Hello,

We sell finishing equipment from a catalogue to small shops that paint moulded trim and device shells. We want to add a five-axis automatic spray painting machine with one gun. The gun moves in three directions and tilts, and the tray of parts turns below it. We expect to sell 120 a year.

One operator works at the front and reloads a tray there while another is being sprayed at the back. The two must change places within 3 s. Each tray should be at least 500 x 400 mm, carry 10 kg of parts and turn at 100 rpm, with all of it in the gun's reach as it turns. Parts stand up to 100 mm high and are sprayed from up to 180 mm above. The gun must travel at 1,500 mm/s across, 750 mm/s front to back and 300 mm/s up and down, and tilt 90° either way at 180°/s. Allow for 2 kg on the gun mount besides the gun.

The machine gets a space 2.5 m wide and 2.4 m deep under a 2.5 m ceiling, with every axis at its highest. It goes up in a goods lift, so 500 kg is the limit. The extraction booth is bought separately. Its water tank is 2.4 m wide, 850 mm deep and 600 mm high, and slides in under the rear of the machine, so nothing may stand on the floor there.

Customers have 220 V single phase at 50 Hz, and we plan for 3.4 kW. Air is 0.6 to 0.8 MPa. Paint mist is everywhere, and must stay out of the electrics.

One stop button at the front has to halt all motion and shut off the paint, and nothing may restart by itself. The gun must not drop when the power fails.

Regards

## Design

**Two trays that change ends**

The operator is at the front and the spray at the back, so two loaded trays must pass each other. On a straight slide one would have to go over the other, which takes two slides and a lift that clears 100 mm parts. An arm on one pivot does it with one motor. I put a tray 545 mm out on each side of the pivot. The trays are 560 x 450 mm, so a turning tray sweeps a radius of 357 mm. The rear posts stand at the outer corners, clear of the swing.

The tank leaves no floor for rear legs: posts on either side of it would make the machine 2,400 + 2 x 90 = 2,580 mm wide. So the base is only 1,130 mm deep, and the top rails run on to 2,080 mm. They are 90 x 90 x 2 tube in S235. With the gantry at the rear I estimate 255 N on one side, of which 210 N reaches the rearmost pad, 845 mm behind the last support. With 1,040 mm between supports, taken as rigid, the inner rail alone sags 210 x 845² x 1,885 / (3 x 210,000 x 889,000) = 0.5 mm. The outer rail, with its gusset, shares that.

**A light gun on long strokes**

The fast axis needs 1,500 mm/s. A ball screw of 20 mm diameter and 20 mm lead would turn at 4,500 rpm. Even at 900 mm long, for the smallest tray allowed, its critical speed is about 15.1 x 10⁷ x 17 / 900² = 3,200 rpm. A 40 mm lead would need only 2,250 rpm, but for the 970 mm stroke of my larger tray the screw grows to about 1,100 mm, and its limit falls to 2,100 rpm. Toothed belts have no such limit. One belt module serves three times, twice for Y and once as the X beam. At 360 bodies a year, 1,560 mm each, an extrusion in 6063 is worth its die. Each module holds a 15 mm profile rail and a 20 mm belt on 30-tooth pulleys, 150 mm a turn. As a beam over 1,460 mm, with 17 kg in the middle, it sags about 0.24 mm.

Driving Y from one side only would put 475 N x 790 mm = 375 N m on two pairs of blocks, 96 mm apart in each, or 2.0 kN a block. A 20 mm cross shaft drives the second belt instead. With the load shared equally, it carries 11.3 N m at peak and twists by 0.3 mm at the belt.

Z is a rack on the ram and a 64-tooth pinion. A screw would manage 300 mm/s too. I take the rack because it lies beside the rail on the ram's own face, and the ram's weight keeps the teeth on one flank in gentle moves. The tilt servo sits on top of the ram, out of the thick of the mist. An 8 mm shaft runs down inside to a 50:1 worm set, which holds the gun without a brake: its lead angle is 2.9°, and worm sets lock at rest below about 5°.

**What each axis needs and has**

I estimate the moving masses at 39 kg on Y, 17 kg on X and 10 kg on Z, payload included. The drives limit peak force to twice the rated value.

- X: 2.39 N m x 2.5 x 0.94 / 23.9 mm = 235 N. Stopping from full speed in the 60 mm between sensor and buffer takes 17 x 18.8 = 320 N of the 470 N peak.
- Y: 2.39 x 5 x 0.95 / 23.9 mm = 475 N. The rear buffers stand on 35 mm standoffs, so that the tilted gun is still 19 mm short of the cross shaft when they are touched. That leaves 25 mm to stop in: 39 x 11.3 = 440 N of 950 N.
- Z: 246 N against 98 N of weight. The motor's 1.5 N m brake holds 1.5 x 10 / 0.048 = 312 N.
- Tilt: 3 kg at 82 mm is 2.4 N m, and the bronze wheel is rated at 5 N m. Y's peak braking, together with gravity, makes it 3 x 26 x 0.082 = 6.4 N m for a moment, so Y's drive must be limited further or the wheel's maker must allow that peak.
- Trays: 18 N m each. With its parts spread evenly, a full tray is about 0.6 kg m², so it reaches 100 rpm in 0.35 s.
- Arm: 1.27 x 32 x 5 x 0.88 = 179 N m on an estimated 14 kg m². Half a turn at 90°/s takes 2.1 s with its ramps. At peak the 20-tooth pinion sees 2,860 / (20 x 2.5 x 0.32) = 179 MPa at the tooth root, against a yield of at least 305 MPa for normalised C45. Fatigue at the notched root is still to be worked out.

The single X rail also resists the roll of a ram that hangs 100 mm behind it. If Y brakes with its whole peak, I estimate 4.2 kN on one of its screws. An M3 of class 12.9 has only 3.5 kN of preload, so all rails take M4 screws of that class, with 3.5 x 8.78 / 5.03 = 6.1 kN.

**Making 120 a year**

The frame is sawn tube and laser-cut sheet, welded and powder coated. The pads under the Y modules are drilled through one template after welding, and picked shims level the modules. The Z bracket, the cheeks and the wrist's housing are milled from 6061, and most shafts and the gears are turned and hobbed from C45. The two guards are printed in nylon, as 120 a year pay for no mould. Servos, reducers, rails, bearings, belts, gun, pump, valves and switchgear are bought.

**Mist, cables and the stop button**

The electrics sit in the base behind two sealed doors. A one-piece stainless pan closes the deck, and a collar 85 mm high keeps spilt paint out of the pivot. Felt closes the 3.8 mm between the collar and the arm's shaft, and foam the gap of about 1 mm round the control head's back. Polyurethane sealant fills the floor sheet's 2 mm joints at the posts and ties, the rear panel's joints of about 1.7 mm at the rear posts, the 2 mm between the control head and the top sheet behind it, and the duct's top joint, into which paint that runs down behind the column would seep. Cables rise in a duct behind the control column and run through three cable chains. The trays' cables pass through the arm's hollow shaft. It swings to and fro, so they twist only a quarter turn each way and need no slip ring. Paint hoses stay outside duct and cabinet.

The stop button's two contacts go to a safety relay. The drives brake, the Z and arm brakes set, and the valves vent gun and pump. Half a second later two contactors drop, and they stay off until a selector is turned to start.

Assembly goes upward: frame, pivot, electrics, pan, arm, column, Y modules, beam, carriage and ram, then chains and hoses. A belt's clamp plates come off without lifting beam or carriage.

**Against the brief**

- Change-over in 3 s: 2.1 s for the swing by calculation, plus about 0.4 s if the gun must first lift clear of tall parts; to be tested.
- Trays: met, 560 x 450 mm. The drive carries 10 kg at 100 rpm, with its motor at 2,000 rpm of 3,000.
- Reach: met. The nozzle covers 850 x 850 mm between sensors, and the turning tray lies inside by 19 mm at the tightest side.
- Part height plus spray distance: met, 316 mm above the fixture strips against 280 mm.
- Gun speeds: met on paper. No gun motor passes 1,500 rpm of its 3,000.
- Tilt and 2 kg on the mount: met under gravity, 2.4 N m of 5 N m, with stops at 100°. The load from Y's peak braking is open.
- Space: met within 2.5 x 2.4 x 2.5 m, 2,215 mm wide over the switch handle, 2,116 mm deep over the regulator knobs and 2,238 mm high with the ram up. Whether the light curtain fits in the depth left is to be checked.
- Mass: about 400 kg estimated, to be weighed.
- Tank: met. 945 mm of depth is free for its 850 mm, up to the arm at 735 mm for its 600 mm.
- Supply: the motors add up to 3,200 W and the 24 V supply to 120 W. With losses, all at full load would draw more than the planned 3.4 kW. I don't expect them all to work at full load together, but the input is to be measured, and the drives limited if it goes over.
- Air: to be confirmed. The shut-off cock and the filter regulator are rated for 1 MPa, but the valves and the pump must be ordered for 0.8 MPa.
- Stop circuit: laid out as asked, to be tested. The Z brake holds the gun.
- Mist: missed. The cabinet is covered above and its joints are closed, but the cooling air passes only coarse filter mats. The belt modules are open on top and need cleaning, and the felt round the arm's shaft needs renewing once paint hardens it.

Some weak spots stay open. With the gun level, its axis comes no lower than 98 mm above the strips, so low parts get their sides sprayed at a slant. The buyer must say whether that will do; if not, the ram must reach lower. Parts at the tray's corners feel about 2.5 g sideways at 100 rpm, and tall ones need clips, which must still be drawn. X and Y have no brakes, so in a power cut they run into their buffers; if the blow proves too hard, they need brakes or bigger buffers.

Three things I can't accept. No light curtain guards the swinging trays, the cooling air carries mist into the cabinet, and nothing is explosion-protected, so flammable paint is ruled out as it stands.

Besides the open points above, four things are due before release. Numbers 1, 3 and 4 are changes that the model that follows doesn't have yet:

1. Fit a light curtain at the front that stops the arm and front tray when anyone reaches in, until the operator releases them, and screens at the sides and between the operator and the gun, beam and rear tray, which keep moving. The measured stopping time sets the curtain's distance; 284 mm of depth is left.
2. Test whether the 8 mm of thread in the 6063 body holds the rail screws' 6.1 kN, and work out the buffers' blow.
3. Make the electrics in the mist explosion-protected, and let paint flow only while the extraction runs. Work out the zones, mass and cost.
4. Cool the cabinet by a closed heat exchanger, sized for the drives' heat, instead of the fan and filters.

design.py (build123d, millimetres) builds the pieces and their assembly, and ends with product, the parts list, where each made piece names the folder of its shop programs. Part 1 of 6:

FILE: design.py
"""Five-axis spray painting machine: an X-Y-Z gantry with a tilting gun over two spinning trays on an exchange arm."""

import math
from contextlib import contextmanager

from build123d import *


UP, DOWN, RIGHT, LEFT, BACK, FRONT = (0, 0, 1), (0, 0, -1), (1, 0, 0), (-1, 0, 0), (0, 1, 0), (0, -1, 0)
SIDES = (-1, 1)
PITCH = {3: 0.5, 4: 0.7, 5: 0.8, 6: 1, 8: 1.25, 16: 2}  # ISO metric coarse
CLEAR = {3: 3.4, 4: 4.5, 5: 5.5, 6: 6.6, 8: 9}  # ISO 273 medium
KEY_DEPTH = {4: (2.5, 1.8), 5: (3, 2.3), 6: (3.5, 2.8), 14: (5.5, 3.8)}  # DIN 6885, by width: in the shaft, in the hub
LEAD_IN = 0.5
JOURNAL_GRIP, SEAT_GRIP = 0.006, 0.005  # ball bearings: a k5 journal and a K7 seat, masked from the coat, which leave them their running clearance
PILOT_PLAY, HUB_PLAY = 0.04, 0.02  # clearance off a spigot, and off a shaft in a keyed hub
COARSE = 4.8  # ISO 273 coarse for M4, where screws go into a welded part
DOWEL, SMALL_DOWEL = (5, 16), (4, 12)  # ISO 2338, pressed half their length into reamed holes
DOWEL_FLOAT, DOWEL_SLOT_SPARE = 1, 1  # the second dowel of a pair stands in a slot: its room each way along the pair's line, and past its tip
RIVET_HOLE, RIVET_L, RIVET_THREAD, RIVET_HEAD = 6.1, 10, 5.5, 1  # M4 blind rivet nuts, where a nut couldn't be held behind a tube or sheet
BEND_RADIUS = 1  # inside, in sheet thicknesses

# ---------------------------------------------------------------- frame
TUBE, RAIL, TUBE_WALL, TUBE_R = 90, 50, 2, 4
OPENING, SIDE_W = 740, 350  # half the front opening; width of a side frame
OUTER = OPENING + SIDE_W
INNER_X, OUTER_X, SIDE_X = OPENING + TUBE / 2, OUTER - TUBE / 2, OPENING + SIDE_W / 2
TIE = SIDE_W - 2 * TUBE
FOOT_Z, DECK = 100, 640  # heights over the floor
TOP = DECK + 640
UNDER = TOP - TUBE
BASE_D, REACH = 1130, 2080
POST_Y = BASE_D - TUBE / 2
BAY = BASE_D - 2 * TUBE
END_T = 2
TIE_YS = (TUBE / 2, POST_Y, REACH - END_T - TUBE / 2)
SILL_W, SILL_H, LINTEL_H = 120, 60, 30
CROSS_Y, BEARER_X, UPRIGHT_XS = 420, 175, (75, 720)  # bearers inside the base
SUNK, PANEL_T, SKIN_T, PAN_T, FLOOR_T = 4, 2, 1.5, 1.2, 1
FOOT_PLATE_T, GUSSET_T, TOP_SHEET_LAP = 10, 4, 6
GUSSET = ((0, 0), (630, 0), (440, -82), (144, -121), (15, -249), (0, -255))  # from the corner of post and rail
PAN_HALF, PAN_LIP = 985, 20
PAN_GAP, PAN_LAP, LEDGE_T = 4, 36, 3  # round the posts; on the ledges that close the deck there
PAN_REAR_Y = BASE_D - RAIL / 2
PAN_SCREWS = [(x, y) for x in (-700, -250, 250, 700) for y in (CROSS_Y + 13, PAN_REAR_Y)]
DECK_SCREWS = [(x, CROSS_Y - 11) for x in (-600, 0, 600)]
MAT_D, MAT_T = 400, 3
REAR_XS, REAR_ZS = (-900, -300, 300, 900), (FOOT_Z + 30, DECK - 38)  # rear panel
DUCT_D, DUCT_EAR, DUCT_ZS = 82, 26, (700, 915, 1130)  # cable duct behind the control column
KERB_H, DUCT_LAP, DUCT_PLAY = 50, 30, 0.5  # the duct laps over a kerb below and a head above
KERB_D, DUCT_HALF = DUCT_D - PANEL_T - DUCT_PLAY, TIE / 2 + DUCT_PLAY + PANEL_T
DUCT_SCREW_X = TIE / 2 + 16
FAN_AT, FAN_SIZE, FAN_PITCH, INLET_AT = (250, 400), 120, 105, (150, 230)  # y, z on the right side panel
FILTER_COVER, FILTER_MAT, FILTER_FOOT = (125, 11), (96, 8), 3  # over the vents of both side panels: side, thickness
SWITCH_AT, SWITCH_PITCH, SWITCH_PLATE, SWITCH_D = (140, 520), 36, (64, 4), 55  # main switch on the right side panel
DOOR_GAP, DOOR_D = 2, 15
DOOR_SEAL = (3, 5, 14)  # foam round the door's folds: its free thickness, from, to
DOOR_W, DOOR_Z = OPENING - RAIL / 2 - 2 * DOOR_GAP, (FOOT_Z + RAIL + DECK - LINTEL_H) / 2
DOOR_H = DECK - LINTEL_H - FOOT_Z - RAIL - 2 * DOOR_GAP
HINGE_T, HINGE_OFFSET = 6, 150  # hinges and locks
HINGE_HOLES = [(16, s * 12) for s in SIDES]
LOCK_X, STRIKE_W, STRIKE_T = 65, 20, 3
LOCK_GRIP = DOOR_D + STRIKE_T + 0.8  # with room for the coat and the door's folds
LOCK_SQUARE, LOCK_CAM_T, LOCK_WASHER = (7, 2.8), 3, (4.3, 12, 1)  # the square ends short of the cam's face, so that the washer clamps the cam
TOP_PORT, HEAD_PORT, PORT_R = (84, 24), (70, 14), 5  # cable ways in the top sheet and the head's floor
PAINT_PORT_Y, PAINT_PORT_D = 420, 16  # the paint hose comes up outside the duct
POST_EARTH_X, DOOR_EARTH_X, FRAME_EARTH_X = OPENING + 25, 60, 200  # earth studs

# ---------------------------------------------------------------- control head and air panel
HEAD_H, HEAD_D, HEAD_Y, HEAD_LIP = 220, 130, 2, 18
HEAD_FEET = [(s * 130, y) for s in SIDES for y in (30, 65)]
HEAD_BACK_ZS, HEAD_BACK_IN = (45, 175), 12
HEAD_SEAL = (3, 7)  # foam round the back's folds: from, to
SCREEN_AT, SCREEN, SCREEN_CUT = (-38, 124), (200, 146), (192, 138)  # 7 inch panel cut-out
SCREEN_D, SCREEN_CLAMPS = 32, [(a * 60, b * 60) for a in SIDES for b in SIDES]
BUTTON_X, SELECTOR_ZS, STOP_Z, BUTTON_D, BUTTON_HOLE = 120, (172, 111), 50, 50, 22.5  # IEC 60947 22 mm holes
GAUGE_ZS = [1120 - 160 * k for k in range(3)]
REGULATOR_ZS = [z - 82 for z in GAUGE_ZS]
GAUGE_HOLE, GAUGE_PCD, REGULATOR_HOLE = 43, 52, 31
COCK_Z, COCK_PITCH = 790, 36
VALVE_AT, VALVE_PITCH = (-52, 1090), 100  # x, z on the back of the duct
FILTER_AT, FILTER_PITCH, PUMP_AT, PUMP_PITCH, HOSE_PORT = (45, 1040), 50, (0, 770), 110, (-50, 940)
POT_AT, POT_D, POT_H, POT_RETURN = (900, 420), 150, 180, 30  # behind the column
PAINT_X, PAINT_FILTER_Z, PAINT_REGULATOR_Z, PAINT_PITCHES = OUTER - 30, 820, 990, (170, 70)  # on the back of the right outer post
PAINT_FILTER_L, PAINT_BODY, PAINT_D = 150, 50, 60

# ---------------------------------------------------------------- belt module: x along it, z = 0 on the pulley axes
MODULE_L, MODULE_W, MODULE_LOW, MODULE_HIGH = 1560, 50, -37, 35
CHANNEL_W, CHANNEL_FLOOR, TUNNEL_W, TUNNEL_Z = 36, -11, 21.5, (-29, -19)
GROOVE_ZS, GROOVE_W, GROOVE_D = (-31, -11, 11, 30), 5, 3
BELT_PITCH, PULLEY_TEETH, BELT_W, BELT_BACK = 5, 30, 20, 1.7  # HTD 5M
PULLEY_X = MODULE_L / 2 + 30
PULLEY_R = PULLEY_TEETH * BELT_PITCH / (2 * math.pi)
BELT_Z = round(PULLEY_R - 0.57, 1)
CHEEK_T, CHEEK_X, CHEEK_H = 10, (-54, 40), 74
TAKE_UP, JACK_L = 5, 80  # the idler end goes out by half a tooth and the belt's stretch at 500 N
BODY_SCREWS, CAP_SCREWS = [(-42, s * 22) for s in SIDES], [(34, s * 28) for s in SIDES]  # x, z in a cheek
CAP_WALL, CAP_ROOF = 12, 6
END_COVER_X, END_COVER_T, END_COVER_SCREWS = (-80, -16), 8, [(-23, s * 15) for s in SIDES]
JACKS = [(s * 20.5, s * 18) for s in SIDES]  # 3 clear of the pulley's hub
SHAFT_D, SHAFT_END, PULLEY_BORE, END_FLOAT = 15, 60, 17, 0.6  # the shaft's shoulders are so much closer than the bearings
MODULE_HUB, MODULE_HUB_L, MODULE_SCREW_Z = 25, 48, 18
MODULE_BELT_PLAY = 0.5  # to each flange, which keeps the belt off the tunnel's walls; each pulley is centred on the tunnel by a gauge before its set screw is tightened
SHAFT_HALF = MODULE_W / 2 + CHEEK_T
MOUNT_STATIONS, MOUNT_PATTERN = (-730, 150, 730), [(a * 25, b * 14) for a in SIDES for b in SIDES]
TRAVEL, OVERRUN = 850, 60  # between the limit sensors; from a sensor to its buffer, where X needs 43 to stop from full speed
STROKE, STROKE_MID = TRAVEL + 2 * OVERRUN, -120  # off the middle, so that the nozzle's field lies over the rear tray
GUIDE_W, GUIDE_H, GUIDE_PITCH, GUIDE_L = 15, 12.5, 60, 1170  # EG15 profile rail
GUIDE_SCREW, GUIDE_HOLE, GUIDE_COUNTERBORE = 4, 4.5, (7.5, 5.3)  # EGR15U rail, for M4x16 cap screws at 4.4 N m, and all M4x16 are bought in class 12.9; the counterbore's diameter and depth
GUIDE_SEAT = GUIDE_H - GUIDE_COUNTERBORE[1]
BLOCK_L, BLOCK_W, BLOCK_H, BLOCK_SPAN = 56.8, 34, 24, 96
BLOCK_HOLES = [(a * 13, b * 13) for a in SIDES for b in SIDES]
SLIDER_L, NOSE_L, NOSE_Z = 170, 7.5, 2.5  # a nose at each end meets the buffer, and spares the blocks' wipers
END_BUFFER, END_BUFFER_Z, END_BUFFER_STUD = (18, 30), 11, 6  # diameter, length
Y_SPACER = 35  # under the rear Y buffers, so that the tilted gun stops short of the cross shaft
STOP_BLOCK, STOP_BLOCK_SCREWS, STOP_BLOCK_SEAT = (40, 18, 30), (20, 33), 18
STOP_XS = {s: STROKE_MID + s * ((STROKE + SLIDER_L) / 2 + END_BUFFER[1]) for s in SIDES}
SADDLE_L, SADDLE_SEAT, SADDLE_TOP, SADDLE_BOSS, SADDLE_WAY = 82, 33, 39, 56, 3
SLIDER_HOLES = [(s * BLOCK_SPAN / 2 + x, y) for s in SIDES for x, y in BLOCK_HOLES]
SADDLE_HOLES, CLAMP_HOLES = [p for p in SLIDER_HOLES if abs(p[0]) < SADDLE_L / 2], [p for p in SLIDER_HOLES if abs(p[0]) > SADDLE_L / 2]
TABLE_HOLES, TABLE_DOWELS = [(a * 19, b * 9.5) for a in SIDES for b in SIDES], [(s * 22, 0) for s in SIDES]
CLAMP_GROOVES, CLAMP_GROOVE_W, CLAMP_GROOVE_D = SLIDER_L // BELT_PITCH, 3.4, 2.2  # from end to end
CLAMP_PLATE_X, CLAMP_SQUEEZE = (SADDLE_L / 2 + 1, SLIDER_L / 2), 0.2  # a plate beside the saddle holds eight teeth of each end of the belt
SENSOR_W, SENSOR_L, SENSOR_NOSE, SENSOR_Z = 18, 24, 15, 18
FLAG_X, FLAG_W, FLAG_T, FLAG_Y, FLAG_SCREWS = (-10, 150), 16, 3, -33, (0, 24)
SENSOR_XS = [STROKE_MID + s * TRAVEL / 2 + edge for s, edge in zip(SIDES, FLAG_X)]
TROUGH_XS, TROUGH_SCREW_Y = (-660, -330, 60, 330, 660), -18

# ---------------------------------------------------------------- gantry
PAD, SHIM_T = (80, 60, 10), 1  # each shim is picked, from 0.5 to 1.5, so that both modules lie straight and level
Y_SPAN, Y_MID, Y_Z = 790, 1200, TOP + PAD[2] + SHIM_T - MODULE_LOW
CROSS_SHAFT_Y, CROSS_SHAFT_D, COUPLING_D, COUPLING_L = Y_MID + PULLEY_X, 20, 40, 50
CROSS_SHAFT_L = 2 * (Y_SPAN - SHAFT_END - 2)
Y_DRIVE_X, ANGLE = Y_SPAN + SHAFT_END + 42, (60, 80, 6)  # Y motor and its bracket
BEAM_Y, RISER_X, RISER_W, RISER_H, RISER_WEB = 1230, (-95, 62), 70, 40, 12
X_Z = Y_Z + SADDLE_TOP + RISER_H - MODULE_LOW
PULLEY_HUB, PULLEY_SCREW_Z = (30, -16, 10), -13  # diameter, from, to
X_TEETH, X_MOTOR_RISE, X_BELT_W, X_BELT_Y = (24, 60), 111.3, 15, 27  # belt 440-5M-15
MOTOR_PAD, MOTOR_NECK = 86, 70
MOTOR_SLIDE, CHEEK_EARTH_Z = 4, 50  # the motor slides to tension its belt
GUARD_R, GUARD_T, GUARD_D, GUARD_SCREWS = (55, 27), 2.5, 31, [(s * 14, 62) for s in SIDES]
TROUGH_X, TROUGH_FRONT, TROUGH_H, TROUGH_T = (-775, 745), -103, 45, 2
CARRIAGE_X, CARRIAGE_Z = 130, X_Z + SADDLE_TOP
TABLE_X, TABLE_Y, TABLE_T = (-92, 102), (-41, 56), 12
BRACKET_T, BRACKET_STEP, BRACKET_TOP = 12, (20, 114), 178
BRACKET_SCREW_XS, BRACKET_DOWEL_XS = (-80, -25, 35, 90), (-52, 62)
X_LUG_XS, Z_LUG_XS = (-82, -62), (70, 88)
Z_SENSOR_X, Z_SPACER, BRACKET_EARTH = 12, 6, (28, 80)  # the sensor looks at the rack from 2 away, and loses it at the top of the stroke
JUNCTION, JUNCTION_AT, JUNCTION_PITCH = (74, 46, 36), (59, 156), 60
LUG_T, TIE_MOUNT_AT = 3, (148, 100)

# ---------------------------------------------------------------- ram: its origin is the middle of the extrusion's lower end
RAM_AT, RAM_W, RAM_D, RAM_L = (68, 100, -189), 70, 40, 610  # from the top of the X saddle
Z_UP, Z_DOWN = 210, 90
Z_GUIDE_X, Z_GUIDE_L, Z_GUIDE_START, Z_BLOCK_ZS = -3, 570, 2, (54, 114)
Z_MODULE, Z_TEETH, Z_FACE, Z_PINION_Z = 1.5, 64, 14, 74  # pinion
RACK_W, RACK_H, RACK_BACK, RACK_TEETH, RACK_BELOW = 15, 17, -22, 120, 55
RACK_PITCH = math.pi * Z_MODULE
RACK_L, RACK_Z = RACK_TEETH * RACK_PITCH, Z_PINION_Z - RAM_AT[2] - RACK_BELOW * RACK_PITCH
RACK_HOLE_X, RACK_HOLE_ZS = -6.5, [32 + 100 * k for k in range(6)]
Z_PINION_X = RAM_AT[0] + RACK_BACK - RACK_H + Z_MODULE - Z_MODULE * Z_TEETH / 2
PINION_GUARD_R, PINION_GUARD_D, PINION_GUARD_GAP, PINION_GUARD_MOUTH = 54, 27.5, 2, 56
PINION_GUARD_SCREWS = [(Z_PINION_X - 50, Z_PINION_Z + s * 29) for s in SIDES]
RAM_EARTH, GUN_EARTH = (11.5, 450), (11.5, 45)  # y, z on its right side
RAM_RIB, RAM_DOWELS = 2, ((-24, -15), (26, -15))  # rail and rack are pushed against a rib between them
BUFFER_D, BUFFER_H, BUFFER_SEAT = 20, 22, 7.2
Z_STOP_D, Z_STOP_X, Z_STOP_Z = 18, 25.5, 84
Z_BUFFER_ZS = [Z_STOP_Z - RAM_AT[2] + s * ((Z_STOP_D + BUFFER_D) / 2 + run) for s, run in ((-1, Z_UP), (1, Z_DOWN))]
RAM_PORTS, RAM_LUG_HOLES = ((-28, 11), (28, 11), (12, -15)), ((25, 553), (25, 577))
WORM_X, WORM_SHAFT_D = -7, 8
FOOT_X, FOOT_Y, FOOT_T = (-38, 38), (-34, 24), 12
NECK_W, NECK_D, NECK_H, NECK_BORE = 22, 44, 67, 14
NECK_TOP_HOLES, NECK_LOW_HOLES = [(0, s * 16) for s in SIDES], [(s * 6, -16) for s in SIDES]
NECK_DOWELS, WRIST_DOWEL, NECK_OIL_Z = [(s * 7, s * 10) for s in SIDES], (0, 15), 39
MOUNT_D, MOUNT_H, MOUNT_WEB, MOUNT_PILOT = 46, 46, 14, 4

# ---------------------------------------------------------------- wrist: its origin is on the worm, level with the tilt axis
WRIST_X, WRIST_Y, WRIST_Z = (-29, 23), (-22, 55), (-27, 29)
WORM_MODULE, WORM_PD, WORM_RATIO, WORM_L, WHEEL_FACE, WORM_BACKLASH = 0.8, 16, 50, 24, 10, 0.08  # one start, right hand
WORM_CENTRES, WORM_LEAD = (WORM_PD + WORM_MODULE * WORM_RATIO) / 2, math.pi * WORM_MODULE
WORM_SHIM, WHEEL_FLOAT = (13, 19, 0.3), 0.2  # DIN 988, picked to leave the worm 0.02 to 0.05 of end play; the wheel's
WORM_FLOOR, WORM_TOP, WORM_PIN_Z = -22, 25, 18
WORM_TIP_PLAY = 0.005  # h5: the lower bearing can't pass the wheel, so the shaft's tip slides into it
WHEEL_ROOM, WHEEL_SEAT, WHEEL_BORE, WHEEL_HUB, WHEEL_SCREW_Z = 46, (-11, 18), 14, 24, 11
COVER_T, COVER_SIZE, COVER_PITCH = 8, 52, 42
WRIST_SHAFT_D, WRIST_SHAFT_END = 12, 58
WRIST_SENSOR_AT = (18, 40)
CRANK_X, CRANK_T, CRANK_W, CRANK_THROW, CRANK_END, CRANK_SLIT = 38, 20, 24, 30, 18, 1.5
PINCH, FINGER_T, FINGER_L, FINGER_W = 11.5, 2, 47, 16
TILT_STOP_TURN, CRANK_EARTH_X = 127, 14  # two screw heads so far round from the finger's stop it at 100 degrees each way
GUN_X, ROD_L, NOZZLE = 108, 98, 52
WRIST_DROP = FOOT_T + NECK_H + WRIST_Z[1]
WORM_SHAFT_L = WRIST_DROP - WORM_FLOOR + RAM_L + 16

# ---------------------------------------------------------------- cable chains: width, height, bend radius, fixed run, moving run
Y_CHAIN, X_CHAIN, Z_CHAIN = (68, 30, 63, 305, 325), (52, 36, 88, 214, 424), (56, 26, 75, 330, 147)
CHAIN_HOLES, CHAIN_END, ANCHOR_HOLE, ANCHOR = (10, 25), 33, 10, (16, 20, 3)  # from each end; the fixed ends' brackets
Y_LOOP = (925, 1305, TOP + PANEL_T + Y_CHAIN[1] / 2 + Y_CHAIN[2])
X_LOOP = (-364, BEAM_Y - 72, X_Z + MODULE_LOW + X_CHAIN[1] / 2 + X_CHAIN[2])
Z_LOOP = (264, BEAM_Y + TABLE_Y[0] - LUG_T - Z_CHAIN[1] / 2 + Z_CHAIN[2], 1985)
LANE, RISE_Y, HEAD_RISE_Y = 8, 152, 102  # spacing of cables in a chain; where they come up the column
TOP_PORT_AT = (Y_LOOP[0] - SIDE_X, RISE_Y)

# ---------------------------------------------------------------- exchange arm and trays
W_Y, STATION = 890, 545
ARM_L, ARM_W, ARM_H, ARM_Z, ARM_CHAMFER, COVER_SHEET = 1250, 220, 137, 735, 30, 1.5
CHANNEL_L, CHANNEL_H, CHANNEL_T, CHANNEL_Z = 1240, 73, 3, ARM_Z + 3  # steel channel under the cover
ARM_SCREW_YS, ARM_SCREW_Z, ARM_EARTH_Y = (-560, -200, 200, 560), 40, 130
HUB_PLATE, BRIDGE = (200, 140, 10), (214, 100, 10)
T_PILOT, T_PCD, T_BORE, T_OFFSET, T_FLANGE = 55, 65, 14, 30, 68  # size 030 worm reducer
SPINDLE_SEATS, SPINDLE_SHOULDER, SPINDLE_TOP, SPINDLE_TAP = (2.5, 60.5), 82, 125, 16  # over the reducer's face
SPIGOT_RELIEF, SPINDLE_FLOAT, SEAT_RELIEF = 1, 0.8, 0.4  # the housing seats on the bridge alone, and its lip stays off the upper bearing
WAIST_D, HOUSING_D, HOME_Z, HOME_FLAT, BRUSH_Z = 30, 54, 44, (16, 4), 28  # the home sensor sees a flat on the spindle; a carbon brush earths it
CAP_D, CAP_BORE, CAP_Z, END_WASHER = 90, 20, (67, 127), (8.4, 26, 4)
CARRIER_BAR, CARRIER_R, CARRIER_HOLES = 15, (14, 300), (24, 38)
TRAY, TRAY_T, TRAY_PITCH, TRAY_CELL, TRAY_CELLS = (560, 450), 5, 20, 14, (27, 21)
TRAY_EDGE = 0.5  # chamfer on both edges of the rim, by which the tray is lifted
TRAY_STOP, TRAY_RAMP = (12, 60, 14), (5, 8)  # a ramp leads the tray in
TRAY_PEG_R, TRAY_PEG, TRAY_PEG_GRIP = TRAY_PITCH * (TRAY_CELLS[0] - 1) / 2, (13, 16), 0.03  # two coned pegs stand in the outermost cells and turn the tray
TRAY_KEY_R, TRAY_KEY = 272, (8, 60)  # a tall pin refuses a tray that is turned a quarter
STOP_SCREW_X = (TRAY_STOP[0] + TRAY_RAMP[0]) / 2
STOP_RS = [size / 2 + 1 for size in TRAY]
STRIP, STRIP_WALL, STRIP_XS, STRIP_SCREW_Y = (40, 40, 446), TUBE_WALL, (-170, 0, 170), 215
PART_YS, PART_W = (-150, -50, 50, 150), 76
PEG_D, PEG_PITCH = 6, 55  # two pegs of each part stand in its strip, so that it stays on at 100 rpm

# ---------------------------------------------------------------- W bearing and drive: z = 0 on top of the W plate
W_Z, W_PLATE = DECK - RAIL, ((-200, 200), (-220, 120), 12)
W_MODULE, W_TEETH = 2.5, (20, 100)
W_CENTRES = W_MODULE * sum(W_TEETH) / 2
W_SHAFT_D, W_BORE, W_BODY_D, W_HEAD_D, W_HEAD_PCD = 50, 30, 62, 90, 70
W_BEARING = (W_SHAFT_D, 80, 20)  # 32010
W_HOUSING_L, W_BARREL, W_FLANGE, W_FLANGE_PCD = 150, 100, 150, 126
W_SUNK, W_SEAL, W_SLEEVE, W_CUP_GRIP = 11, (60, 80, 8), (W_SHAFT_D, 60, 20), 0.02  # each bearing lies behind a lip seal, which runs on a hardened ring
W_GEAR_Z, W_HUB_Z, W_PINION_Z, W_SHAFT_END = (9, 29), (9, 61), (9, 31), -175
W_NUT_H, W_GEAR_PLAY = 14, 0.05  # the gear is bored F8, since it slides on over the cones' seats
W_TOP, W_PINION_TURN = CHANNEL_Z - W_Z, 180 / W_TEETH[0]
W_SLOT_R, W_SLOT_W, W_SLOT_TURN, W_STOP_D, W_BUFFER = 90, 34, 200, 20, (19.4, 32)  # a post in the gear's slot stops the arm 10 degrees beyond each end of its swing
W_LIMIT = 4  # so far beyond each end, the slot's end stands over the middle of a limit sensor beside the post
COLLAR_D, COLLAR_WALL, COLLAR_H, FELT_H = 101.6, 2, 85, 6  # it overlaps the shaft's head, and felt fills the gap between them

# ---------------------------------------------------------------- electrics: x, z on the mounting plate
PLATE_X, PLATE_Z, PLATE_Y = (50, 730), (162, 598), CROSS_Y - RAIL / 2 - PANEL_T
PLATE_SCREWS = [(x, z) for x in UPRIGHT_XS for z in (190, 380, 570)]
DRIVE_XS, DRIVE_Z, DRIVE_PITCH, DRIVE_DEPTH = [130 + 62 * k for k in range(7)], 480, 158, 160
MAINS_FILTER_AT, MAINS_FILTER_PITCH, EARTH_AT = (620, 480), 104, (110, 195)
DIN_X, DIN_Z, DIN_SCREW_XS = (60, 525), 270, (115, 305, 495)
BOARD_AT, BOARD, BOARD_PITCH, STANDOFF_L = (614, 270), (160, 90, 1.6), (150, 80), 10
BOARD_INPUTS = ("y rear", "y front", "x left", "x right", "z and r", "w", "front and rear tray")
BOARD_OUTPUTS = ("trigger", "atomising", "fan air", "pump", "z brake", "w brake")
BOARD_PLUGS = {**{name: (15 * k - 60, -36) for k, name in enumerate(("supply", "stop", *BOARD_OUTPUTS, "fan"))}, **{name: (18 * k - 54, 36) for k, name in enumerate(BOARD_INPUTS)}, "controller": (-71, 0)}

# ---------------------------------------------------------------- catalogue sizes
BEARINGS = {"698": (8, 19, 6), "6801": (12, 21, 5), "6902": (15, 28, 7), "6005": (25, 47, 12)}
SEATS = {size: (outside - SEAT_GRIP, width) for size, (_, outside, width) in BEARINGS.items()}
SEATS["6801"] = BEARINGS["6801"][1:]  # H7: these are pressed on the wrist shaft first, and their standing outer rings slide in
EARTH_LUG_L, STUD_FOOT = 16, 1
G_QUARTER = (13.157, 1.337)  # ISO 228 G1/4
# servo flanges: size, pilot, bolt circle, screw, shaft, shaft length, key, body length
SERVO_750, SERVO_400, SERVO_100 = (80, 70, 90, 6, 19, 35, 6, 107), (60, 50, 70, 5, 14, 30, 5, 92), (40, 30, 46, 4, 8, 25, 0, 78)
SERVO_BRAKED = (*SERVO_400[:7], 120)
FLANGE_T, ENCODER_CAP = 8, 26
# planetary reducers: size, pilot, bolt circle, screw, shaft, shaft length, key, body length
PLANET_80, PLANET_60 = (80, 60, 70, 6, 20, 40, 6, 100), (60, 40, 52, 5, 14, 35, 5, 65)
PLANET_80_TWO_STAGE = (*PLANET_80[:7], 118)
RATIOS = {"y": 5, "z": 10, "w": 32, "front tray": 20, "rear tray": 20}  # of the bought reducers


# ================================================================ features, each acting on the part being built
def at(point=(0, 0, 0), axis=UP, x=None):
    """A place whose z points along axis."""
    return Plane(point, x or (BACK if axis[0] else RIGHT), axis).location


def circle_of(count, diameter, start=0):
    turns = [math.radians(start + 360 * k / count) for k in range(count)]
    return [(diameter / 2 * math.cos(a), diameter / 2 * math.sin(a)) for a in turns]


def span(size, middle=0):
    return middle - size / 2, middle + size / 2


def block(x, y, z, mode=Mode.ADD):
    with Locations((min(x), min(y), min(z))):
        Box(*(abs(b - a) for a, b in (x, y, z)), align=Align.MIN, mode=mode)


def rods(d, points, way, length, mode=Mode.ADD):
    with Locations(*[at(p, way) for p in points]):
        Cylinder(d / 2, length, align=(Align.CENTER, Align.CENTER, Align.MIN), mode=mode)


def holes(d, points, way, depth):
    rods(d, points, way, depth, Mode.SUBTRACT)


def blind_taps(size, points, way, depth):
    """The thread to depth, its core three pitches deeper, and the drill's point."""
    core, floor = size - PITCH[size], depth + 3 * PITCH[size]
    with Locations(*[at(p, way) for p in points]):
        add(lathe_form([(0, 0), (size, 0), (size, depth), (core, depth), (core, floor), (0, floor + 0.3 * core)]), mode=Mode.SUBTRACT)


def dowel_holes(dowel, points, way, spare=2):
    """Blind, and deeper than the half of the dowel that stands in them."""
    d, depth = dowel[0], dowel[1] / 2 + spare
    with Locations(*[at(p, way) for p in points]):
        add(lathe_form([(0, 0), (d, 0), (d, depth), (0, depth + 0.3 * d)]), mode=Mode.SUBTRACT)


def dowel_slot_size(dowel):
    """Length, width and depth."""
    return dowel[0] + 2 * DOWEL_FLOAT, dowel[0] + PILOT_PLAY, dowel[1] / 2 + DOWEL_SLOT_SPARE


def dowel_slot(dowel, pair, way):
    """Blind, along the pair's line: the first dowel locates the piece, and the second only clocks it."""
    length, width, depth = dowel_slot_size(dowel)
    first, second = map(Vector, pair)
    extrude(Plane(second, second - first, way) * slots([(0, 0)], length, width), depth, dir=way, mode=Mode.SUBTRACT)


def countersunk(size, points, way, depth):
    """A clearance hole for an ISO 10642 head."""
    head, hole = 2.24 * size + 0.2, CLEAR[size]
    with Locations(*[at(p, way) for p in points]):
        add(lathe_form([(0, 0), (head, 0), (hole, (head - hole) / 2), (hole, depth), (0, depth)]), mode=Mode.SUBTRACT)


def rivet_holes(points, way, depth):
    """For countersunk rivet nuts."""
    with Locations(*[at(p, way) for p in points]):
        add(lathe_form([(0, 0), (RIVET_HOLE + 1, 0), (RIVET_HOLE, 0.5), (RIVET_HOLE, depth), (0, depth)]), mode=Mode.SUBTRACT)


def outline(corners):
    """A polygon; a third number rounds that corner."""
    with BuildSketch() as sketch:
        Polygon(*[c[:2] for c in corners], align=None)
        for x, y, radius in (c for c in corners if len(c) == 3):
            fillet(sketch.vertices().sort_by_distance((x, y, 0))[0], radius)
    return sketch.sketch


def plate(x, y, radius=0):
    return outline([(a, b, radius)[:3 if radius else 2] for a, b in ((x[0], y[0]), (x[1], y[0]), (x[1], y[1]), (x[0], y[1]))])


def slots(points, length, width, turn=0):
    with BuildSketch() as sketch:
        with Locations(*points):
            SlotOverall(length, width, rotation=turn)
    return sketch.sketch


def folded(line, t):
    """The section of a sheet that lies t thick on the left of line and is bent at each of its corners."""
    ways = [(Vector(b) - Vector(a)).normalized() for a, b in zip(line, line[1:])]
    near, far = [], []
    for k, point in enumerate(line):
        before, after = ways[max(k - 1, 0)], ways[min(k, len(ways) - 1)]
        across = Vector(0, 0, 1).cross(before + after) * (t / (1 + before.dot(after)))
        turn = before.cross(after).Z
        radii = [((BEND_RADIUS + (s * turn > 0)) * t,) if abs(turn) > 1e-6 else () for s in (1, -1)]
        near.append((*point, *radii[0]))
        far.append((point[0] + across.X, point[1] + across.Y, *radii[1]))
    return outline(near + far[::-1])


def along_x(section, x, mode=Mode.ADD):
    """Extrudes a section drawn in y, z."""
    extrude(Plane.YZ.offset(x[0]) * section, x[1] - x[0], dir=RIGHT, mode=mode)


def along_y(section, y, mode=Mode.ADD):
    """Extrudes a section drawn in x, z."""
    extrude(Plane.XZ.offset(-y[0]) * section, y[1] - y[0], dir=BACK, mode=mode)


def along_z(section, z, mode=Mode.ADD):
    extrude(Plane.XY.offset(z[0]) * section, z[1] - z[0], dir=UP, mode=mode)


def lathe_form(profile):
    """A solid of revolution about z, from (diameter, z) corners."""
    return Solid.revolve(Face(Wire.make_polygon([(d / 2, 0, z) for d, z in profile])), 360, Axis.Z)


def turned(profile, place=None, mode=Mode.ADD):
    with Locations(place or Location()):
        add(lathe_form(profile), mode=mode)


def stepped(*steps):
    """The outside of a shaft from (diameter, from z, to z) steps, each rising edge with a lead-in."""
    corners = []
    for k, (d, low, high) in enumerate(steps):
        free_low, free_high = k == 0 or steps[k - 1][0] < d, k == len(steps) - 1 or steps[k + 1][0] < d
        corners += [(d - 2 * LEAD_IN, low), (d, low + LEAD_IN)] if free_low else [(d, low)]
        corners += [(d, high - LEAD_IN), (d - 2 * LEAD_IN, high)] if free_high else [(d, high)]
    return corners


def solid_of(outside):
    return [(0, outside[0][1]), *outside, (0, outside[-1][1])]


def bored(d, low, high):
    """A through bore with a lead-in at each mouth, from the top down."""
    return [(d + 2 * LEAD_IN, high), (d, high - LEAD_IN), (d, low + LEAD_IN), (d + 2 * LEAD_IN, low)]


def seat(d, point, way, depth):
    """A bearing seat or pilot bore with its lead-in."""
    turned([(0, 0), (d + 2 * LEAD_IN, 0), (d, LEAD_IN), (d, depth), (0, depth)], at(point, way), Mode.SUBTRACT)


def key_seats(d, keys):
    """DIN 6885 A seats on the +x side of a shaft along z: (width, length, middle)."""
    for width, length, z in keys:
        along_x(slots([(0, z)], length, width, 90), (d / 2 - KEY_DEPTH[width][0], d), Mode.SUBTRACT)


def keyway(d, width, z):
    block((0, d / 2 + KEY_DEPTH[width][1]), span(width), z, Mode.SUBTRACT)


def tube_section(w, h):
    return plate(span(w), span(h), TUBE_R) - plate(span(w - 2 * TUBE_WALL), span(h - 2 * TUBE_WALL), TUBE_R - TUBE_WALL)


def gear_section(module, teeth, backlash):
    """20 degree involute teeth, one of them on +x."""
    pitch, angle = module * teeth / 2, math.radians(20)
    base, root, tip = pitch * math.cos(angle), pitch - 1.25 * module, pitch + module

    def point(k, side, r):
        slope = math.acos(min(base / r, 1))
        half = (math.pi * module / 2 - backlash) / (2 * pitch) + math.tan(angle) - angle - math.tan(slope) + slope
        return Vector(r, 0).rotate(Axis.Z, math.degrees(2 * math.pi * k / teeth + side * half))

    radii, edges = [root + (tip - root) * k / 6 for k in range(7)], []
    for k in range(teeth):
        edges += [Edge.make_spline([point(k, -1, r) for r in radii]), Edge.make_line(point(k, -1, tip), point(k, 1, tip))]
        edges += [Edge.make_spline([point(k, 1, r) for r in radii[::-1]]), Edge.make_line(point(k, 1, root), point(k + 1, -1, root))]
    return Face(Wire(edges))


def wrapped(circles):
    """The outline of a taut band round two circles, (x, y, radius) each."""
    (x0, y0, r0), (x1, y1, r1) = circles
    a, b = Vector(x0, y0), Vector(x1, y1)
    way = (b - a).normalized()
    left, right = (way.rotate(Axis.Z, s * math.degrees(math.acos((r0 - r1) / (b - a).length))) for s in (1, -1))
    return Face(Wire([
        Edge.make_three_point_arc(a + left * r0, a - way * r0, a + right * r0), Edge.make_line(a + right * r0, b + right * r1),
        Edge.make_three_point_arc(b + right * r1, b + way * r1, b + left * r1), Edge.make_line(b + left * r1, a + left * r0)]))


def guide_holes(length):
    count = int(length // GUIDE_PITCH)
    return [GUIDE_PITCH * (k - count / 2) for k in range(count + 1)]


def tip_radius(teeth):
    """Of an HTD 5M pulley."""
    return round(teeth * BELT_PITCH / (2 * math.pi) - 0.57, 1)


# ================================================================ frame
def tube(w, h, length, rivets=(), way=DOWN):
    """A tube along x about its own middle, w across and h high, with holes for rivet nuts in the wall that way enters."""
    with BuildPart() as part:
        along_x(tube_section(w, h), span(length))
        if rivets:
            rivet_holes(rivets, way, TUBE_WALL)
    return part.part


def front_post(*drillings):
    """Stands on z = 0, mitred to its top rail."""
    height = TOP - FOOT_Z
    with BuildPart() as part:
        along_z(tube_section(TUBE, TUBE), (0, height))
        split(bisect_by=Plane((0, 0, height - TUBE / 2), z_dir=(0, 1, 1)), keep=Keep.BOTTOM)
        for points, way in drillings:
            rivet_holes([(x, y, z - FOOT_Z) for x, y, z in points], way, TUBE_WALL)
    return part.part


def hinge_rivets(side):
    return [(side * (x - TUBE / 2), -TUBE / 2, DOOR_Z + s * HINGE_OFFSET + z) for s in SIDES for x, z in HINGE_HOLES], BACK


def duct_rivets(side):
    return [(side * (DUCT_SCREW_X - TIE / 2 - TUBE / 2), TUBE / 2, z) for z in DUCT_ZS], FRONT


def make_left_outer_post():
    return front_post()


def make_left_inner_post():
    return front_post(hinge_rivets(-1))


def make_right_inner_post():
    return front_post(hinge_rivets(1), duct_rivets(-1))


def paint_mounts():
    return [z for middle, pitch in zip((PAINT_FILTER_Z, PAINT_REGULATOR_Z), PAINT_PITCHES) for z in span(pitch, middle)]


def make_right_outer_post():
    return front_post(duct_rivets(1), ([(TUBE / 2, 0, COCK_Z + s * COCK_PITCH / 2) for s in SIDES], LEFT), ([(PAINT_X - OUTER_X, TUBE / 2, z) for z in paint_mounts()], FRONT))


def make_rear_post():
    return tube(TUBE, TUBE, UNDER - FOOT_Z)


def make_top_rail():
    """Along y, mitred at the front."""
    with BuildPart() as part:
        along_y(tube_section(TUBE, TUBE), (0, REACH - END_T))
        split(bisect_by=Plane((0, TUBE / 2, 0), z_dir=(0, 1, 1)), keep=Keep.TOP)
    return part.part


def make_head_rail():
    """A top rail with two holes for the control head."""
    with BuildPart() as part:
        add(make_top_rail())
        rivet_holes([(0, y, TUBE / 2) for x, y in HEAD_FEET if x > 0], DOWN, TUBE_WALL)
    return part.part


def make_tie():
    return tube(TUBE, TUBE, TIE)


def make_sill():
    return tube(SILL_W, SILL_H, BAY)


def make_side_rail():
    return tube(RAIL, RAIL, BAY)


def make_front_rail():
    return tube(RAIL, RAIL, 2 * OPENING)


def make_lintel():
    return tube(RAIL, LINTEL_H, 2 * OPENING)


def make_mullion():
    return tube(RAIL, RAIL, DOOR_H + 2 * DOOR_GAP)


def make_lower_rear_rail():
    return tube(RAIL, RAIL, 2 * (OUTER - TUBE), [(x, RAIL / 2, REAR_ZS[0] - FOOT_Z - RAIL / 2) for x in REAR_XS], FRONT)


def make_upper_rear_rail():
    """As deep as the rear posts, so that it closes the deck's corners."""
    with BuildPart() as part:
        add(tube(TUBE, RAIL, 2 * (OUTER - TUBE), [(x, TUBE / 2, REAR_ZS[1] - DECK + RAIL / 2) for x in REAR_XS], FRONT))
        rivet_holes([(x, y - POST_Y, RAIL / 2) for x, y in PAN_SCREWS if y > POST_Y], DOWN, TUBE_WALL)
    return part.part


def make_deck_bearer():
    return tube(RAIL, RAIL, 2 * (OUTER - SILL_W), [(x, y - CROSS_Y, RAIL / 2) for x, y in PAN_SCREWS + DECK_SCREWS if y < POST_Y])


def make_floor_bearer():
    return tube(RAIL, RAIL, 2 * (OUTER - RAIL))


def make_w_bearer():
    return tube(RAIL, RAIL, BASE_D - TUBE - CROSS_Y - RAIL / 2)


def make_upright():
    middle = (DECK + FOOT_Z) / 2
    return tube(RAIL, RAIL, DECK - FOOT_Z - 2 * RAIL, [(z - middle, -RAIL / 2, 0) for x, z in PLATE_SCREWS if x == UPRIGHT_XS[0]], BACK)


def make_foot_plate():
    with BuildPart() as part:
        along_z(plate(span(TUBE), span(TUBE), TUBE_R), (0, FOOT_PLATE_T))
        holes(16, [(0, 0, 0)], UP, FOOT_PLATE_T)
    return part.part


def make_end_plate():
    with BuildPart() as part:
        along_z(plate(span(SIDE_W), span(TUBE), TUBE_R), (0, END_T))
    return part.part


def make_gusset():
    with BuildPart() as part:
        with BuildSketch():
            with BuildLine():
                Polyline(*GUSSET[4:], *GUSSET[:3])
                ThreePointArc(*GUSSET[2:5])
            make_face()
        extrude(amount=GUSSET_T, dir=UP)
    return part.part


def make_pad():
    with BuildPart() as part:
        along_z(plate(span(PAD[0]), span(PAD[1]), 3), (0, PAD[2]))
        holes(4, [(*p, 0) for p in MOUNT_PATTERN], UP, PAD[2])
    return part.part


def make_pad_shim():
    with BuildPart() as part:
        along_z(plate(span(PAD[0]), span(MODULE_W), 3), (0, SHIM_T))
        holes(COARSE, [(*p, 0) for p in MOUNT_PATTERN], UP, SHIM_T)
    return part.part


def make_strike():
    with BuildPart() as part:
        block(span(STRIKE_W), span(DOOR_H - 20), (0, STRIKE_T))
    return part.part


def make_infill_panel():
    with BuildPart() as part:
        block(span(TIE), (FOOT_Z + TUBE, UNDER), (0, PANEL_T))
    return part.part


def make_gauge_panel():
    with BuildPart() as part:
        add(make_infill_panel())
        holes(GAUGE_HOLE, [(0, z, 0) for z in GAUGE_ZS], UP, PANEL_T)
        holes(CLEAR[3], [(x, z + y, 0) for z in GAUGE_ZS for x, y in circle_of(3, GAUGE_PCD, 60)], UP, PANEL_T)
        holes(REGULATOR_HOLE, [(0, z, 0) for z in REGULATOR_ZS], UP, PANEL_T)
    return part.part


def anchor_holes(chain):
    """Along the fixed run from the middle of the bend, and across it."""
    return [(chain[3] - x, chain[0] / 2 + ANCHOR_HOLE) for x in CHAIN_HOLES]


def sunk_top_sheet(bay):
    """Between the left rails and two of their ties."""
    with BuildPart() as part:
        block(span(TIE), (TIE_YS[bay] + TUBE / 2, TIE_YS[bay + 1] - TUBE / 2), (0, PANEL_T))
    return part.part


def make_left_top_sheet():
    return sunk_top_sheet(0)


def make_left_rear_top_sheet():
    return sunk_top_sheet(1)


def make_right_top_sheet():
    """Runs from the control head to the Y drive, and carries the Y chain; polyurethane sealant fills the 2 mm between it and the head."""
    with BuildPart() as part:
        along_z(plate(span(TIE + 2 * TOP_SHEET_LAP), (HEAD_Y + HEAD_D + 2, CROSS_SHAFT_Y - PAD[0] / 2 - 2), 2), (0, PANEL_T))
        along_z(plate(*map(span, TOP_PORT, TOP_PORT_AT), PORT_R), (0, PANEL_T), Mode.SUBTRACT)
        holes(PAINT_PORT_D, [(TOP_PORT_AT[0], PAINT_PORT_Y, 0)], UP, PANEL_T)
        holes(CLEAR[4], [(Y_LOOP[0] - SIDE_X + across, Y_LOOP[1] - along, 0) for along, across in anchor_holes(Y_CHAIN)], UP, PANEL_T)
    return part.part


def make_vent_panel():
    with BuildPart() as part:
        block((TUBE, TUBE + BAY), (FOOT_Z + RAIL, DECK - SILL_H), (0, SKIN_T))
        along_z(slots([(FAN_AT[0], FAN_AT[1] + 12 * (k - 3.5)) for k in range(8)], 90, 6), (0, SKIN_T), Mode.SUBTRACT)
        holes(CLEAR[4], [(x, y, 0) for x in span(FAN_PITCH, FAN_AT[0]) for y in span(FAN_PITCH, FAN_AT[1])], UP, SKIN_T)
    return part.part


def make_fan_panel():
    with BuildPart() as part:
        add(make_vent_panel())
        holes(CLEAR[4], [(x, y, 0) for x in span(SWITCH_PITCH, SWITCH_AT[0]) for y in span(SWITCH_PITCH, SWITCH_AT[1])], UP, SKIN_T)
        holes(12, [(*SWITCH_AT, 0)], UP, SKIN_T)
        holes(20.5, [(*INLET_AT, 0)], UP, SKIN_T)
    return part.part


def make_rear_panel():  # bedded in polyurethane sealant, which also fills its joints at the rear posts
    with BuildPart() as part:
        along_z(plate(span(2 * (OUTER - TUBE)), (FOOT_Z + 10, DECK - 28), 3), (0, PAN_T))
        holes(COARSE, [(x, z, 0) for x in REAR_XS for z in REAR_ZS], UP, PAN_T)
    return part.part


def make_floor_sheet():
    gap = 2  # to posts and ties, filled with polyurethane sealant after coating
    x, y, post = OUTER - RAIL / 2, RAIL / 2, TUBE + gap
    half = [(OPENING - gap, y), (OPENING - gap, post), (x, post), (x, BASE_D - post), (OUTER - post, BASE_D - post), (OUTER - post, BASE_D - y)]
    with BuildPart() as part:
        along_z(outline(half + [(-a, b) for a, b in half[::-1]]), (0, FLOOR_T))
    return part.part


def make_front_deck():
    with BuildPart() as part:
        along_x(folded([(-SKIN_T, 1 - LINTEL_H), (-SKIN_T, SKIN_T), (CROSS_Y - 1, SKIN_T)][::-1], SKIN_T), span(2 * OPENING - 2))
        holes(COARSE, [(*p, 0) for p in DECK_SCREWS], UP, SKIN_T)
    return part.part


def make_deck_mat():
    with BuildPart() as part:
        block(span(2 * OPENING - 4), (0, MAT_D), (0, MAT_T))
    return part.part


def make_pan():
    """One sheet from the lintel to the rear, with a drip lip there; it is bedded in polyurethane sealant all round."""
    with BuildPart() as part:
        along_x(folded([(BASE_D + PAN_T, -PAN_LIP), (BASE_D + PAN_T, PAN_T), (PAN_GAP, PAN_T)], PAN_T), span(2 * PAN_HALF))
        for s in SIDES:
            block((s * (OPENING - PAN_GAP), s * OUTER), (0, TUBE + PAN_GAP), (0, PAN_T), Mode.SUBTRACT)
        block((SIDE_X - TIE / 2 - PAN_GAP, OUTER), (0, TUBE + KERB_D + PAN_GAP), (0, PAN_T), Mode.SUBTRACT)
        holes(COLLAR_D - 6, [(0, W_Y, 0)], UP, PAN_T)
        holes(COARSE, [(*p, 0) for p in PAN_SCREWS + DECK_SCREWS], UP, PAN_T)
    return part.part

def ledge(side, between, rear):
    """Level with the deck round a front post, from the lintel to the sill; between: its corners from the inner post to the sill."""
    inner, sill = OPENING - PAN_GAP - PAN_LAP, OUTER - SILL_W
    corners = [(inner, RAIL), (OPENING, RAIL), (OPENING, TUBE), *between, (sill, rear + PAN_GAP + PAN_LAP), (inner, rear + PAN_GAP + PAN_LAP)]
    with BuildPart() as part:
        along_z(outline([(side * x, y) for x, y in corners][::side]), (-LEDGE_T, 0))
    return part.part


def make_left_ledge():
    near, far = span(TIE, SIDE_X)
    return ledge(-1, [(near, TUBE), (near, SUNK + PANEL_T), (far, SUNK + PANEL_T), (far, TUBE), (OUTER - SILL_W, TUBE)], TUBE)


def make_right_ledge():
    x, y = SIDE_X - TIE / 2 + 2 * PANEL_T, TUBE + KERB_D - 2 * PANEL_T
    return ledge(1, [(x, TUBE), (x, y), (OUTER - SILL_W, y)], TUBE + KERB_D)


def duct_liner(start, z):
    """A channel behind the right posts, whose rear faces are y = 0."""
    with BuildPart() as part:
        along_z(folded([(TIE / 2, start), (TIE / 2, KERB_D), (-TIE / 2, KERB_D), (-TIE / 2, start)], PANEL_T), z)
    return part.part


def make_duct_kerb():  # keeps what is spilt on the deck out of the cabinet
    return duct_liner(-20, (DECK, DECK + KERB_H))


def make_duct_head():  # closes the duct between the top rails; a bead of polyurethane sealant runs along the duct's top edge
    return duct_liner(0, (UNDER - DUCT_LAP, TOP))


def make_collar():  # keeps paint and fingers out of the W drive
    with BuildPart() as part:
        turned([(COLLAR_D, 0), (COLLAR_D, COLLAR_H), (COLLAR_D - 2 * COLLAR_WALL, COLLAR_H), (COLLAR_D - 2 * COLLAR_WALL, 0)])
    return part.part


def duct_mounts():
    """x, z of the screws for the valves, the air filter and the paint pump."""
    valves = [(VALVE_AT[0], VALVE_AT[1] + s * VALVE_PITCH / 2) for s in SIDES]
    return valves, [(FILTER_AT[0] + s * FILTER_PITCH / 2, FILTER_AT[1]) for s in SIDES], [(PUMP_AT[0] + s * PUMP_PITCH / 2, PUMP_AT[1]) for s in SIDES]


def make_duct():
    half, t = DUCT_HALF, PANEL_T
    valves, air, pump = duct_mounts()
    with BuildPart() as part:
        line = [(half + DUCT_EAR, t), (half, t), (half, DUCT_D), (-half, DUCT_D), (-half, t), (-half - DUCT_EAR, t)]
        along_z(folded(line, t), (DECK + KERB_H - DUCT_LAP, UNDER - 2))
        holes(COARSE, [(s * DUCT_SCREW_X, 0, z) for s in SIDES for z in DUCT_ZS], BACK, t)
        rivet_holes([(x, DUCT_D - t, z) for x, z in valves], BACK, t)
        rivet_holes([(x, DUCT_D, z) for x, z in air + pump], FRONT, t)
        holes(32, [(HOSE_PORT[0], DUCT_D, HOSE_PORT[1])], FRONT, t)
    return part.part


def pan_of(w, h, depth, t):
    """A sheet on z = 0 with all four edges folded up, and the corners closed to a gap of 0.3."""
    corner = (1 + BEND_RADIUS) * t
    along_y(folded([(-w / 2, depth), (-w / 2, 0), (w / 2, 0), (w / 2, depth)], t), span(h - 2 * corner - 2 * t))
    along_x(folded([(-h / 2, depth), (-h / 2, 0), (h / 2, 0), (h / 2, depth)], t), span(w - 2 * corner - 2 * t))
    for s in SIDES:
        block((s * w / 2, s * (w / 2 - t)), span(h - 2 * t - 0.6), (corner + t, depth))
        block(span(w - 2 * t - 0.6), (s * h / 2, s * (h / 2 - t)), (corner + t, depth))


def make_door():
    """Its face on z = 0, the hinges at -x."""
    with BuildPart() as part:
        pan_of(DOOR_W, DOOR_H, DOOR_D, SKIN_T)
        holes(CLEAR[4], [(x - DOOR_GAP - DOOR_W / 2, s * HINGE_OFFSET + y, 0) for s in SIDES for x, y in HINGE_HOLES], UP, SKIN_T)
        holes(20.5, [(OPENING - DOOR_GAP - DOOR_W / 2 - LOCK_X, 0, 0)], UP, SKIN_T)
    return part.part


def make_head_shell():
    """Its face on z = 0, its floor at +y."""
    middle = HEAD_H / 2
    with BuildPart() as part:
        pan_of(SIDE_W, HEAD_H, HEAD_D, SKIN_T)
        block(span(SCREEN_CUT[0], SCREEN_AT[0]), span(SCREEN_CUT[1], middle - SCREEN_AT[1]), (0, SKIN_T), Mode.SUBTRACT)
        holes(BUTTON_HOLE, [(BUTTON_X, middle - z, 0) for z in (*SELECTOR_ZS, STOP_Z)], UP, SKIN_T)
        holes(COARSE, [(x, middle, y - HEAD_Y) for x, y in HEAD_FEET], FRONT, SKIN_T)
        along_y(plate(span(HEAD_PORT[0]), span(HEAD_PORT[1], HEAD_RISE_Y - HEAD_Y), PORT_R), (middle - SKIN_T, middle), Mode.SUBTRACT)
        holes(COARSE, [(-SIDE_W / 2, middle - z, HEAD_D - HEAD_BACK_IN) for z in HEAD_BACK_ZS], RIGHT, SIDE_W)
    return part.part


HEAD_BACK_W, HEAD_BACK_H = SIDE_W - 2 * (SKIN_T + RIVET_HEAD), HEAD_H - 2 * PANEL_T - 0.4


def make_head_back():
    with BuildPart() as part:
        pan_of(HEAD_BACK_W, HEAD_BACK_H, HEAD_LIP, SKIN_T)
        holes(RIVET_HOLE, [(-SIDE_W / 2, z - HEAD_H / 2, HEAD_BACK_IN) for z in HEAD_BACK_ZS], RIGHT, SIDE_W)
    return part.part


def plate_mounts():
    """x, z of the rivet nuts for the drives, the line filter and the top-hat rail, and of the board's standoffs."""
    drives = [(x, DRIVE_Z + s * DRIVE_PITCH / 2) for x in DRIVE_XS for s in SIDES]
    mains = [(MAINS_FILTER_AT[0], MAINS_FILTER_AT[1] + s * MAINS_FILTER_PITCH / 2) for s in SIDES]
    board = [(BOARD_AT[0] + a * BOARD_PITCH[0] / 2, BOARD_AT[1] + b * BOARD_PITCH[1] / 2) for a in SIDES for b in SIDES]
    return drives + mains + [(x, DIN_Z) for x in DIN_SCREW_XS], board


def make_mounting_plate():
    rivets, posts = plate_mounts()
    with BuildPart() as part:
        along_z(plate(PLATE_X, PLATE_Z, 5), (0, PANEL_T))
        holes(COARSE, [(*p, 0) for p in PLATE_SCREWS], UP, PANEL_T)
        holes(5, [(*EARTH_AT, 0)], UP, PANEL_T)  # for the clinch stud
        holes(CLEAR[3], [(*p, 0) for p in posts], UP, PANEL_T)
        rivet_holes([(*p, PANEL_T) for p in rivets], DOWN, PANEL_T)
    return part.part


def make_interface_board():
    with BuildPart() as part:
        block(span(BOARD[0]), span(BOARD[1]), (0, BOARD[2]))
        holes(3.2, [(a * BOARD_PITCH[0] / 2, b * BOARD_PITCH[1] / 2, 0) for a in SIDES for b in SIDES], UP, BOARD[2])
    return part.part


# ================================================================ belt modules
def module_section():
    half, inner = MODULE_W / 2, CHANNEL_W / 2
    side = [(half, MODULE_LOW, 1)]
    for low, high in (span(GROOVE_W, z) for z in GROOVE_ZS):
        side += [(half, low), (half - GROOVE_D, low + 1), (half - GROOVE_D, high - 1), (half, high)]
    side += [(half, MODULE_HIGH, 1), (inner, MODULE_HIGH, 1), (inner, CHANNEL_FLOOR)]
    return outline(side + [(-y, *rest) for y, *rest in side[::-1]]) - plate(span(TUNNEL_W), TUNNEL_Z, 1)


def module_mounts():
    return [(station + x, y, CHANNEL_FLOOR) for station in MOUNT_STATIONS for x, y in MOUNT_PATTERN]


def make_module_body():
    with BuildPart() as part:
        along_x(module_section(), span(MODULE_L))
        holes(GUIDE_SCREW, [(STROKE_MID + x, 0, CHANNEL_FLOOR) for x in guide_holes(GUIDE_L)], DOWN, CHANNEL_FLOOR - TUNNEL_Z[1])
        holes(5, [(face + s * x, 0, CHANNEL_FLOOR) for s, face in STOP_XS.items() for x in STOP_BLOCK_SCREWS], DOWN, CHANNEL_FLOOR - TUNNEL_Z[1])
        holes(CLEAR[4], module_mounts(), DOWN, CHANNEL_FLOOR - MODULE_LOW)
        holes(5, [(s * (PULLEY_X + x), -MODULE_W / 2, z) for s in SIDES for x, z in BODY_SCREWS], BACK, MODULE_W)
        holes(4, [(x, -MODULE_W / 2, SENSOR_Z) for x in SENSOR_XS], BACK, MODULE_W / 2)
        blind_taps(4, [(x, TROUGH_SCREW_Y, MODULE_LOW) for x in TROUGH_XS], UP, 9)
    return part.part


TAKE_UP_SLOTS = [(x - TAKE_UP / 2, z) for x, z in BODY_SCREWS]
MOTOR_SLOTS = [(x, X_MOTOR_RISE + z) for x, z in circle_of(4, SERVO_750[2], 45)]


def cheek_features():
    """The bearing seat, the slots that let the end be drawn out, and the holes for the end cap."""
    bore, width = SEATS["6902"]
    seat(bore, (0, 0, 0), BACK, width)
    holes(round(bore) - 4, [(0, 0, 0)], BACK, CHEEK_T)
    along_y(slots(TAKE_UP_SLOTS, CLEAR[5] + TAKE_UP, CLEAR[5]), (0, CHEEK_T), Mode.SUBTRACT)
    holes(CLEAR[5], [(x, 0, z) for x, z in CAP_SCREWS], BACK, CHEEK_T)


def make_cheek():
    with BuildPart() as part:
        along_y(plate(CHEEK_X, span(CHEEK_H), 2), (0, CHEEK_T))
        cheek_features()
    return part.part


def make_motor_cheek():
    """The rear cheek of the X module, drawn up to carry the servo, and out to close the back of the belt guard."""
    half, neck, pad = CHEEK_H / 2, MOTOR_NECK / 2, MOTOR_PAD / 2
    low, high = span(MOTOR_PAD, X_MOTOR_RISE)
    _, pilot, _, screw, *_ = SERVO_750
    with BuildPart() as part:
        along_y(outline([(CHEEK_X[0], -half, 2), (CHEEK_X[1], -half, 2), (GUARD_R[0], -12, 8), (GUARD_R[0], 12, 8), (neck, low - 8, 8), (pad, low + 3, 8), (pad, high, 8),
                         (-pad, high, 8), (-pad, low + 3, 8), (-neck, low - 8, 8), (-neck, half, 8), (CHEEK_X[0], half, 2)]), (0, CHEEK_T))
        cheek_features()
        holes(pilot + MOTOR_SLIDE, [(0, 0, X_MOTOR_RISE)], BACK, CHEEK_T)
        along_y(slots(MOTOR_SLOTS, CLEAR[screw] + MOTOR_SLIDE, CLEAR[screw], 90), (0, CHEEK_T), Mode.SUBTRACT)
        holes(5, [(0, 0, CHEEK_EARTH_Z)], BACK, CHEEK_T)
        holes(4, [(x, 0, z) for x, z in GUARD_SCREWS], BACK, CHEEK_T)
    return part.part


def end_cap_section():
    half, inner, start = CHEEK_H / 2, CHEEK_X[1] - CAP_WALL, MODULE_L / 2 - PULLEY_X
    return outline([(inner, -half, 1), (CHEEK_X[1], -half, 1), (CHEEK_X[1], half, 2), (start, half, 1), (start, half - CAP_ROOF, 1), (inner, half - CAP_ROOF, 3)])
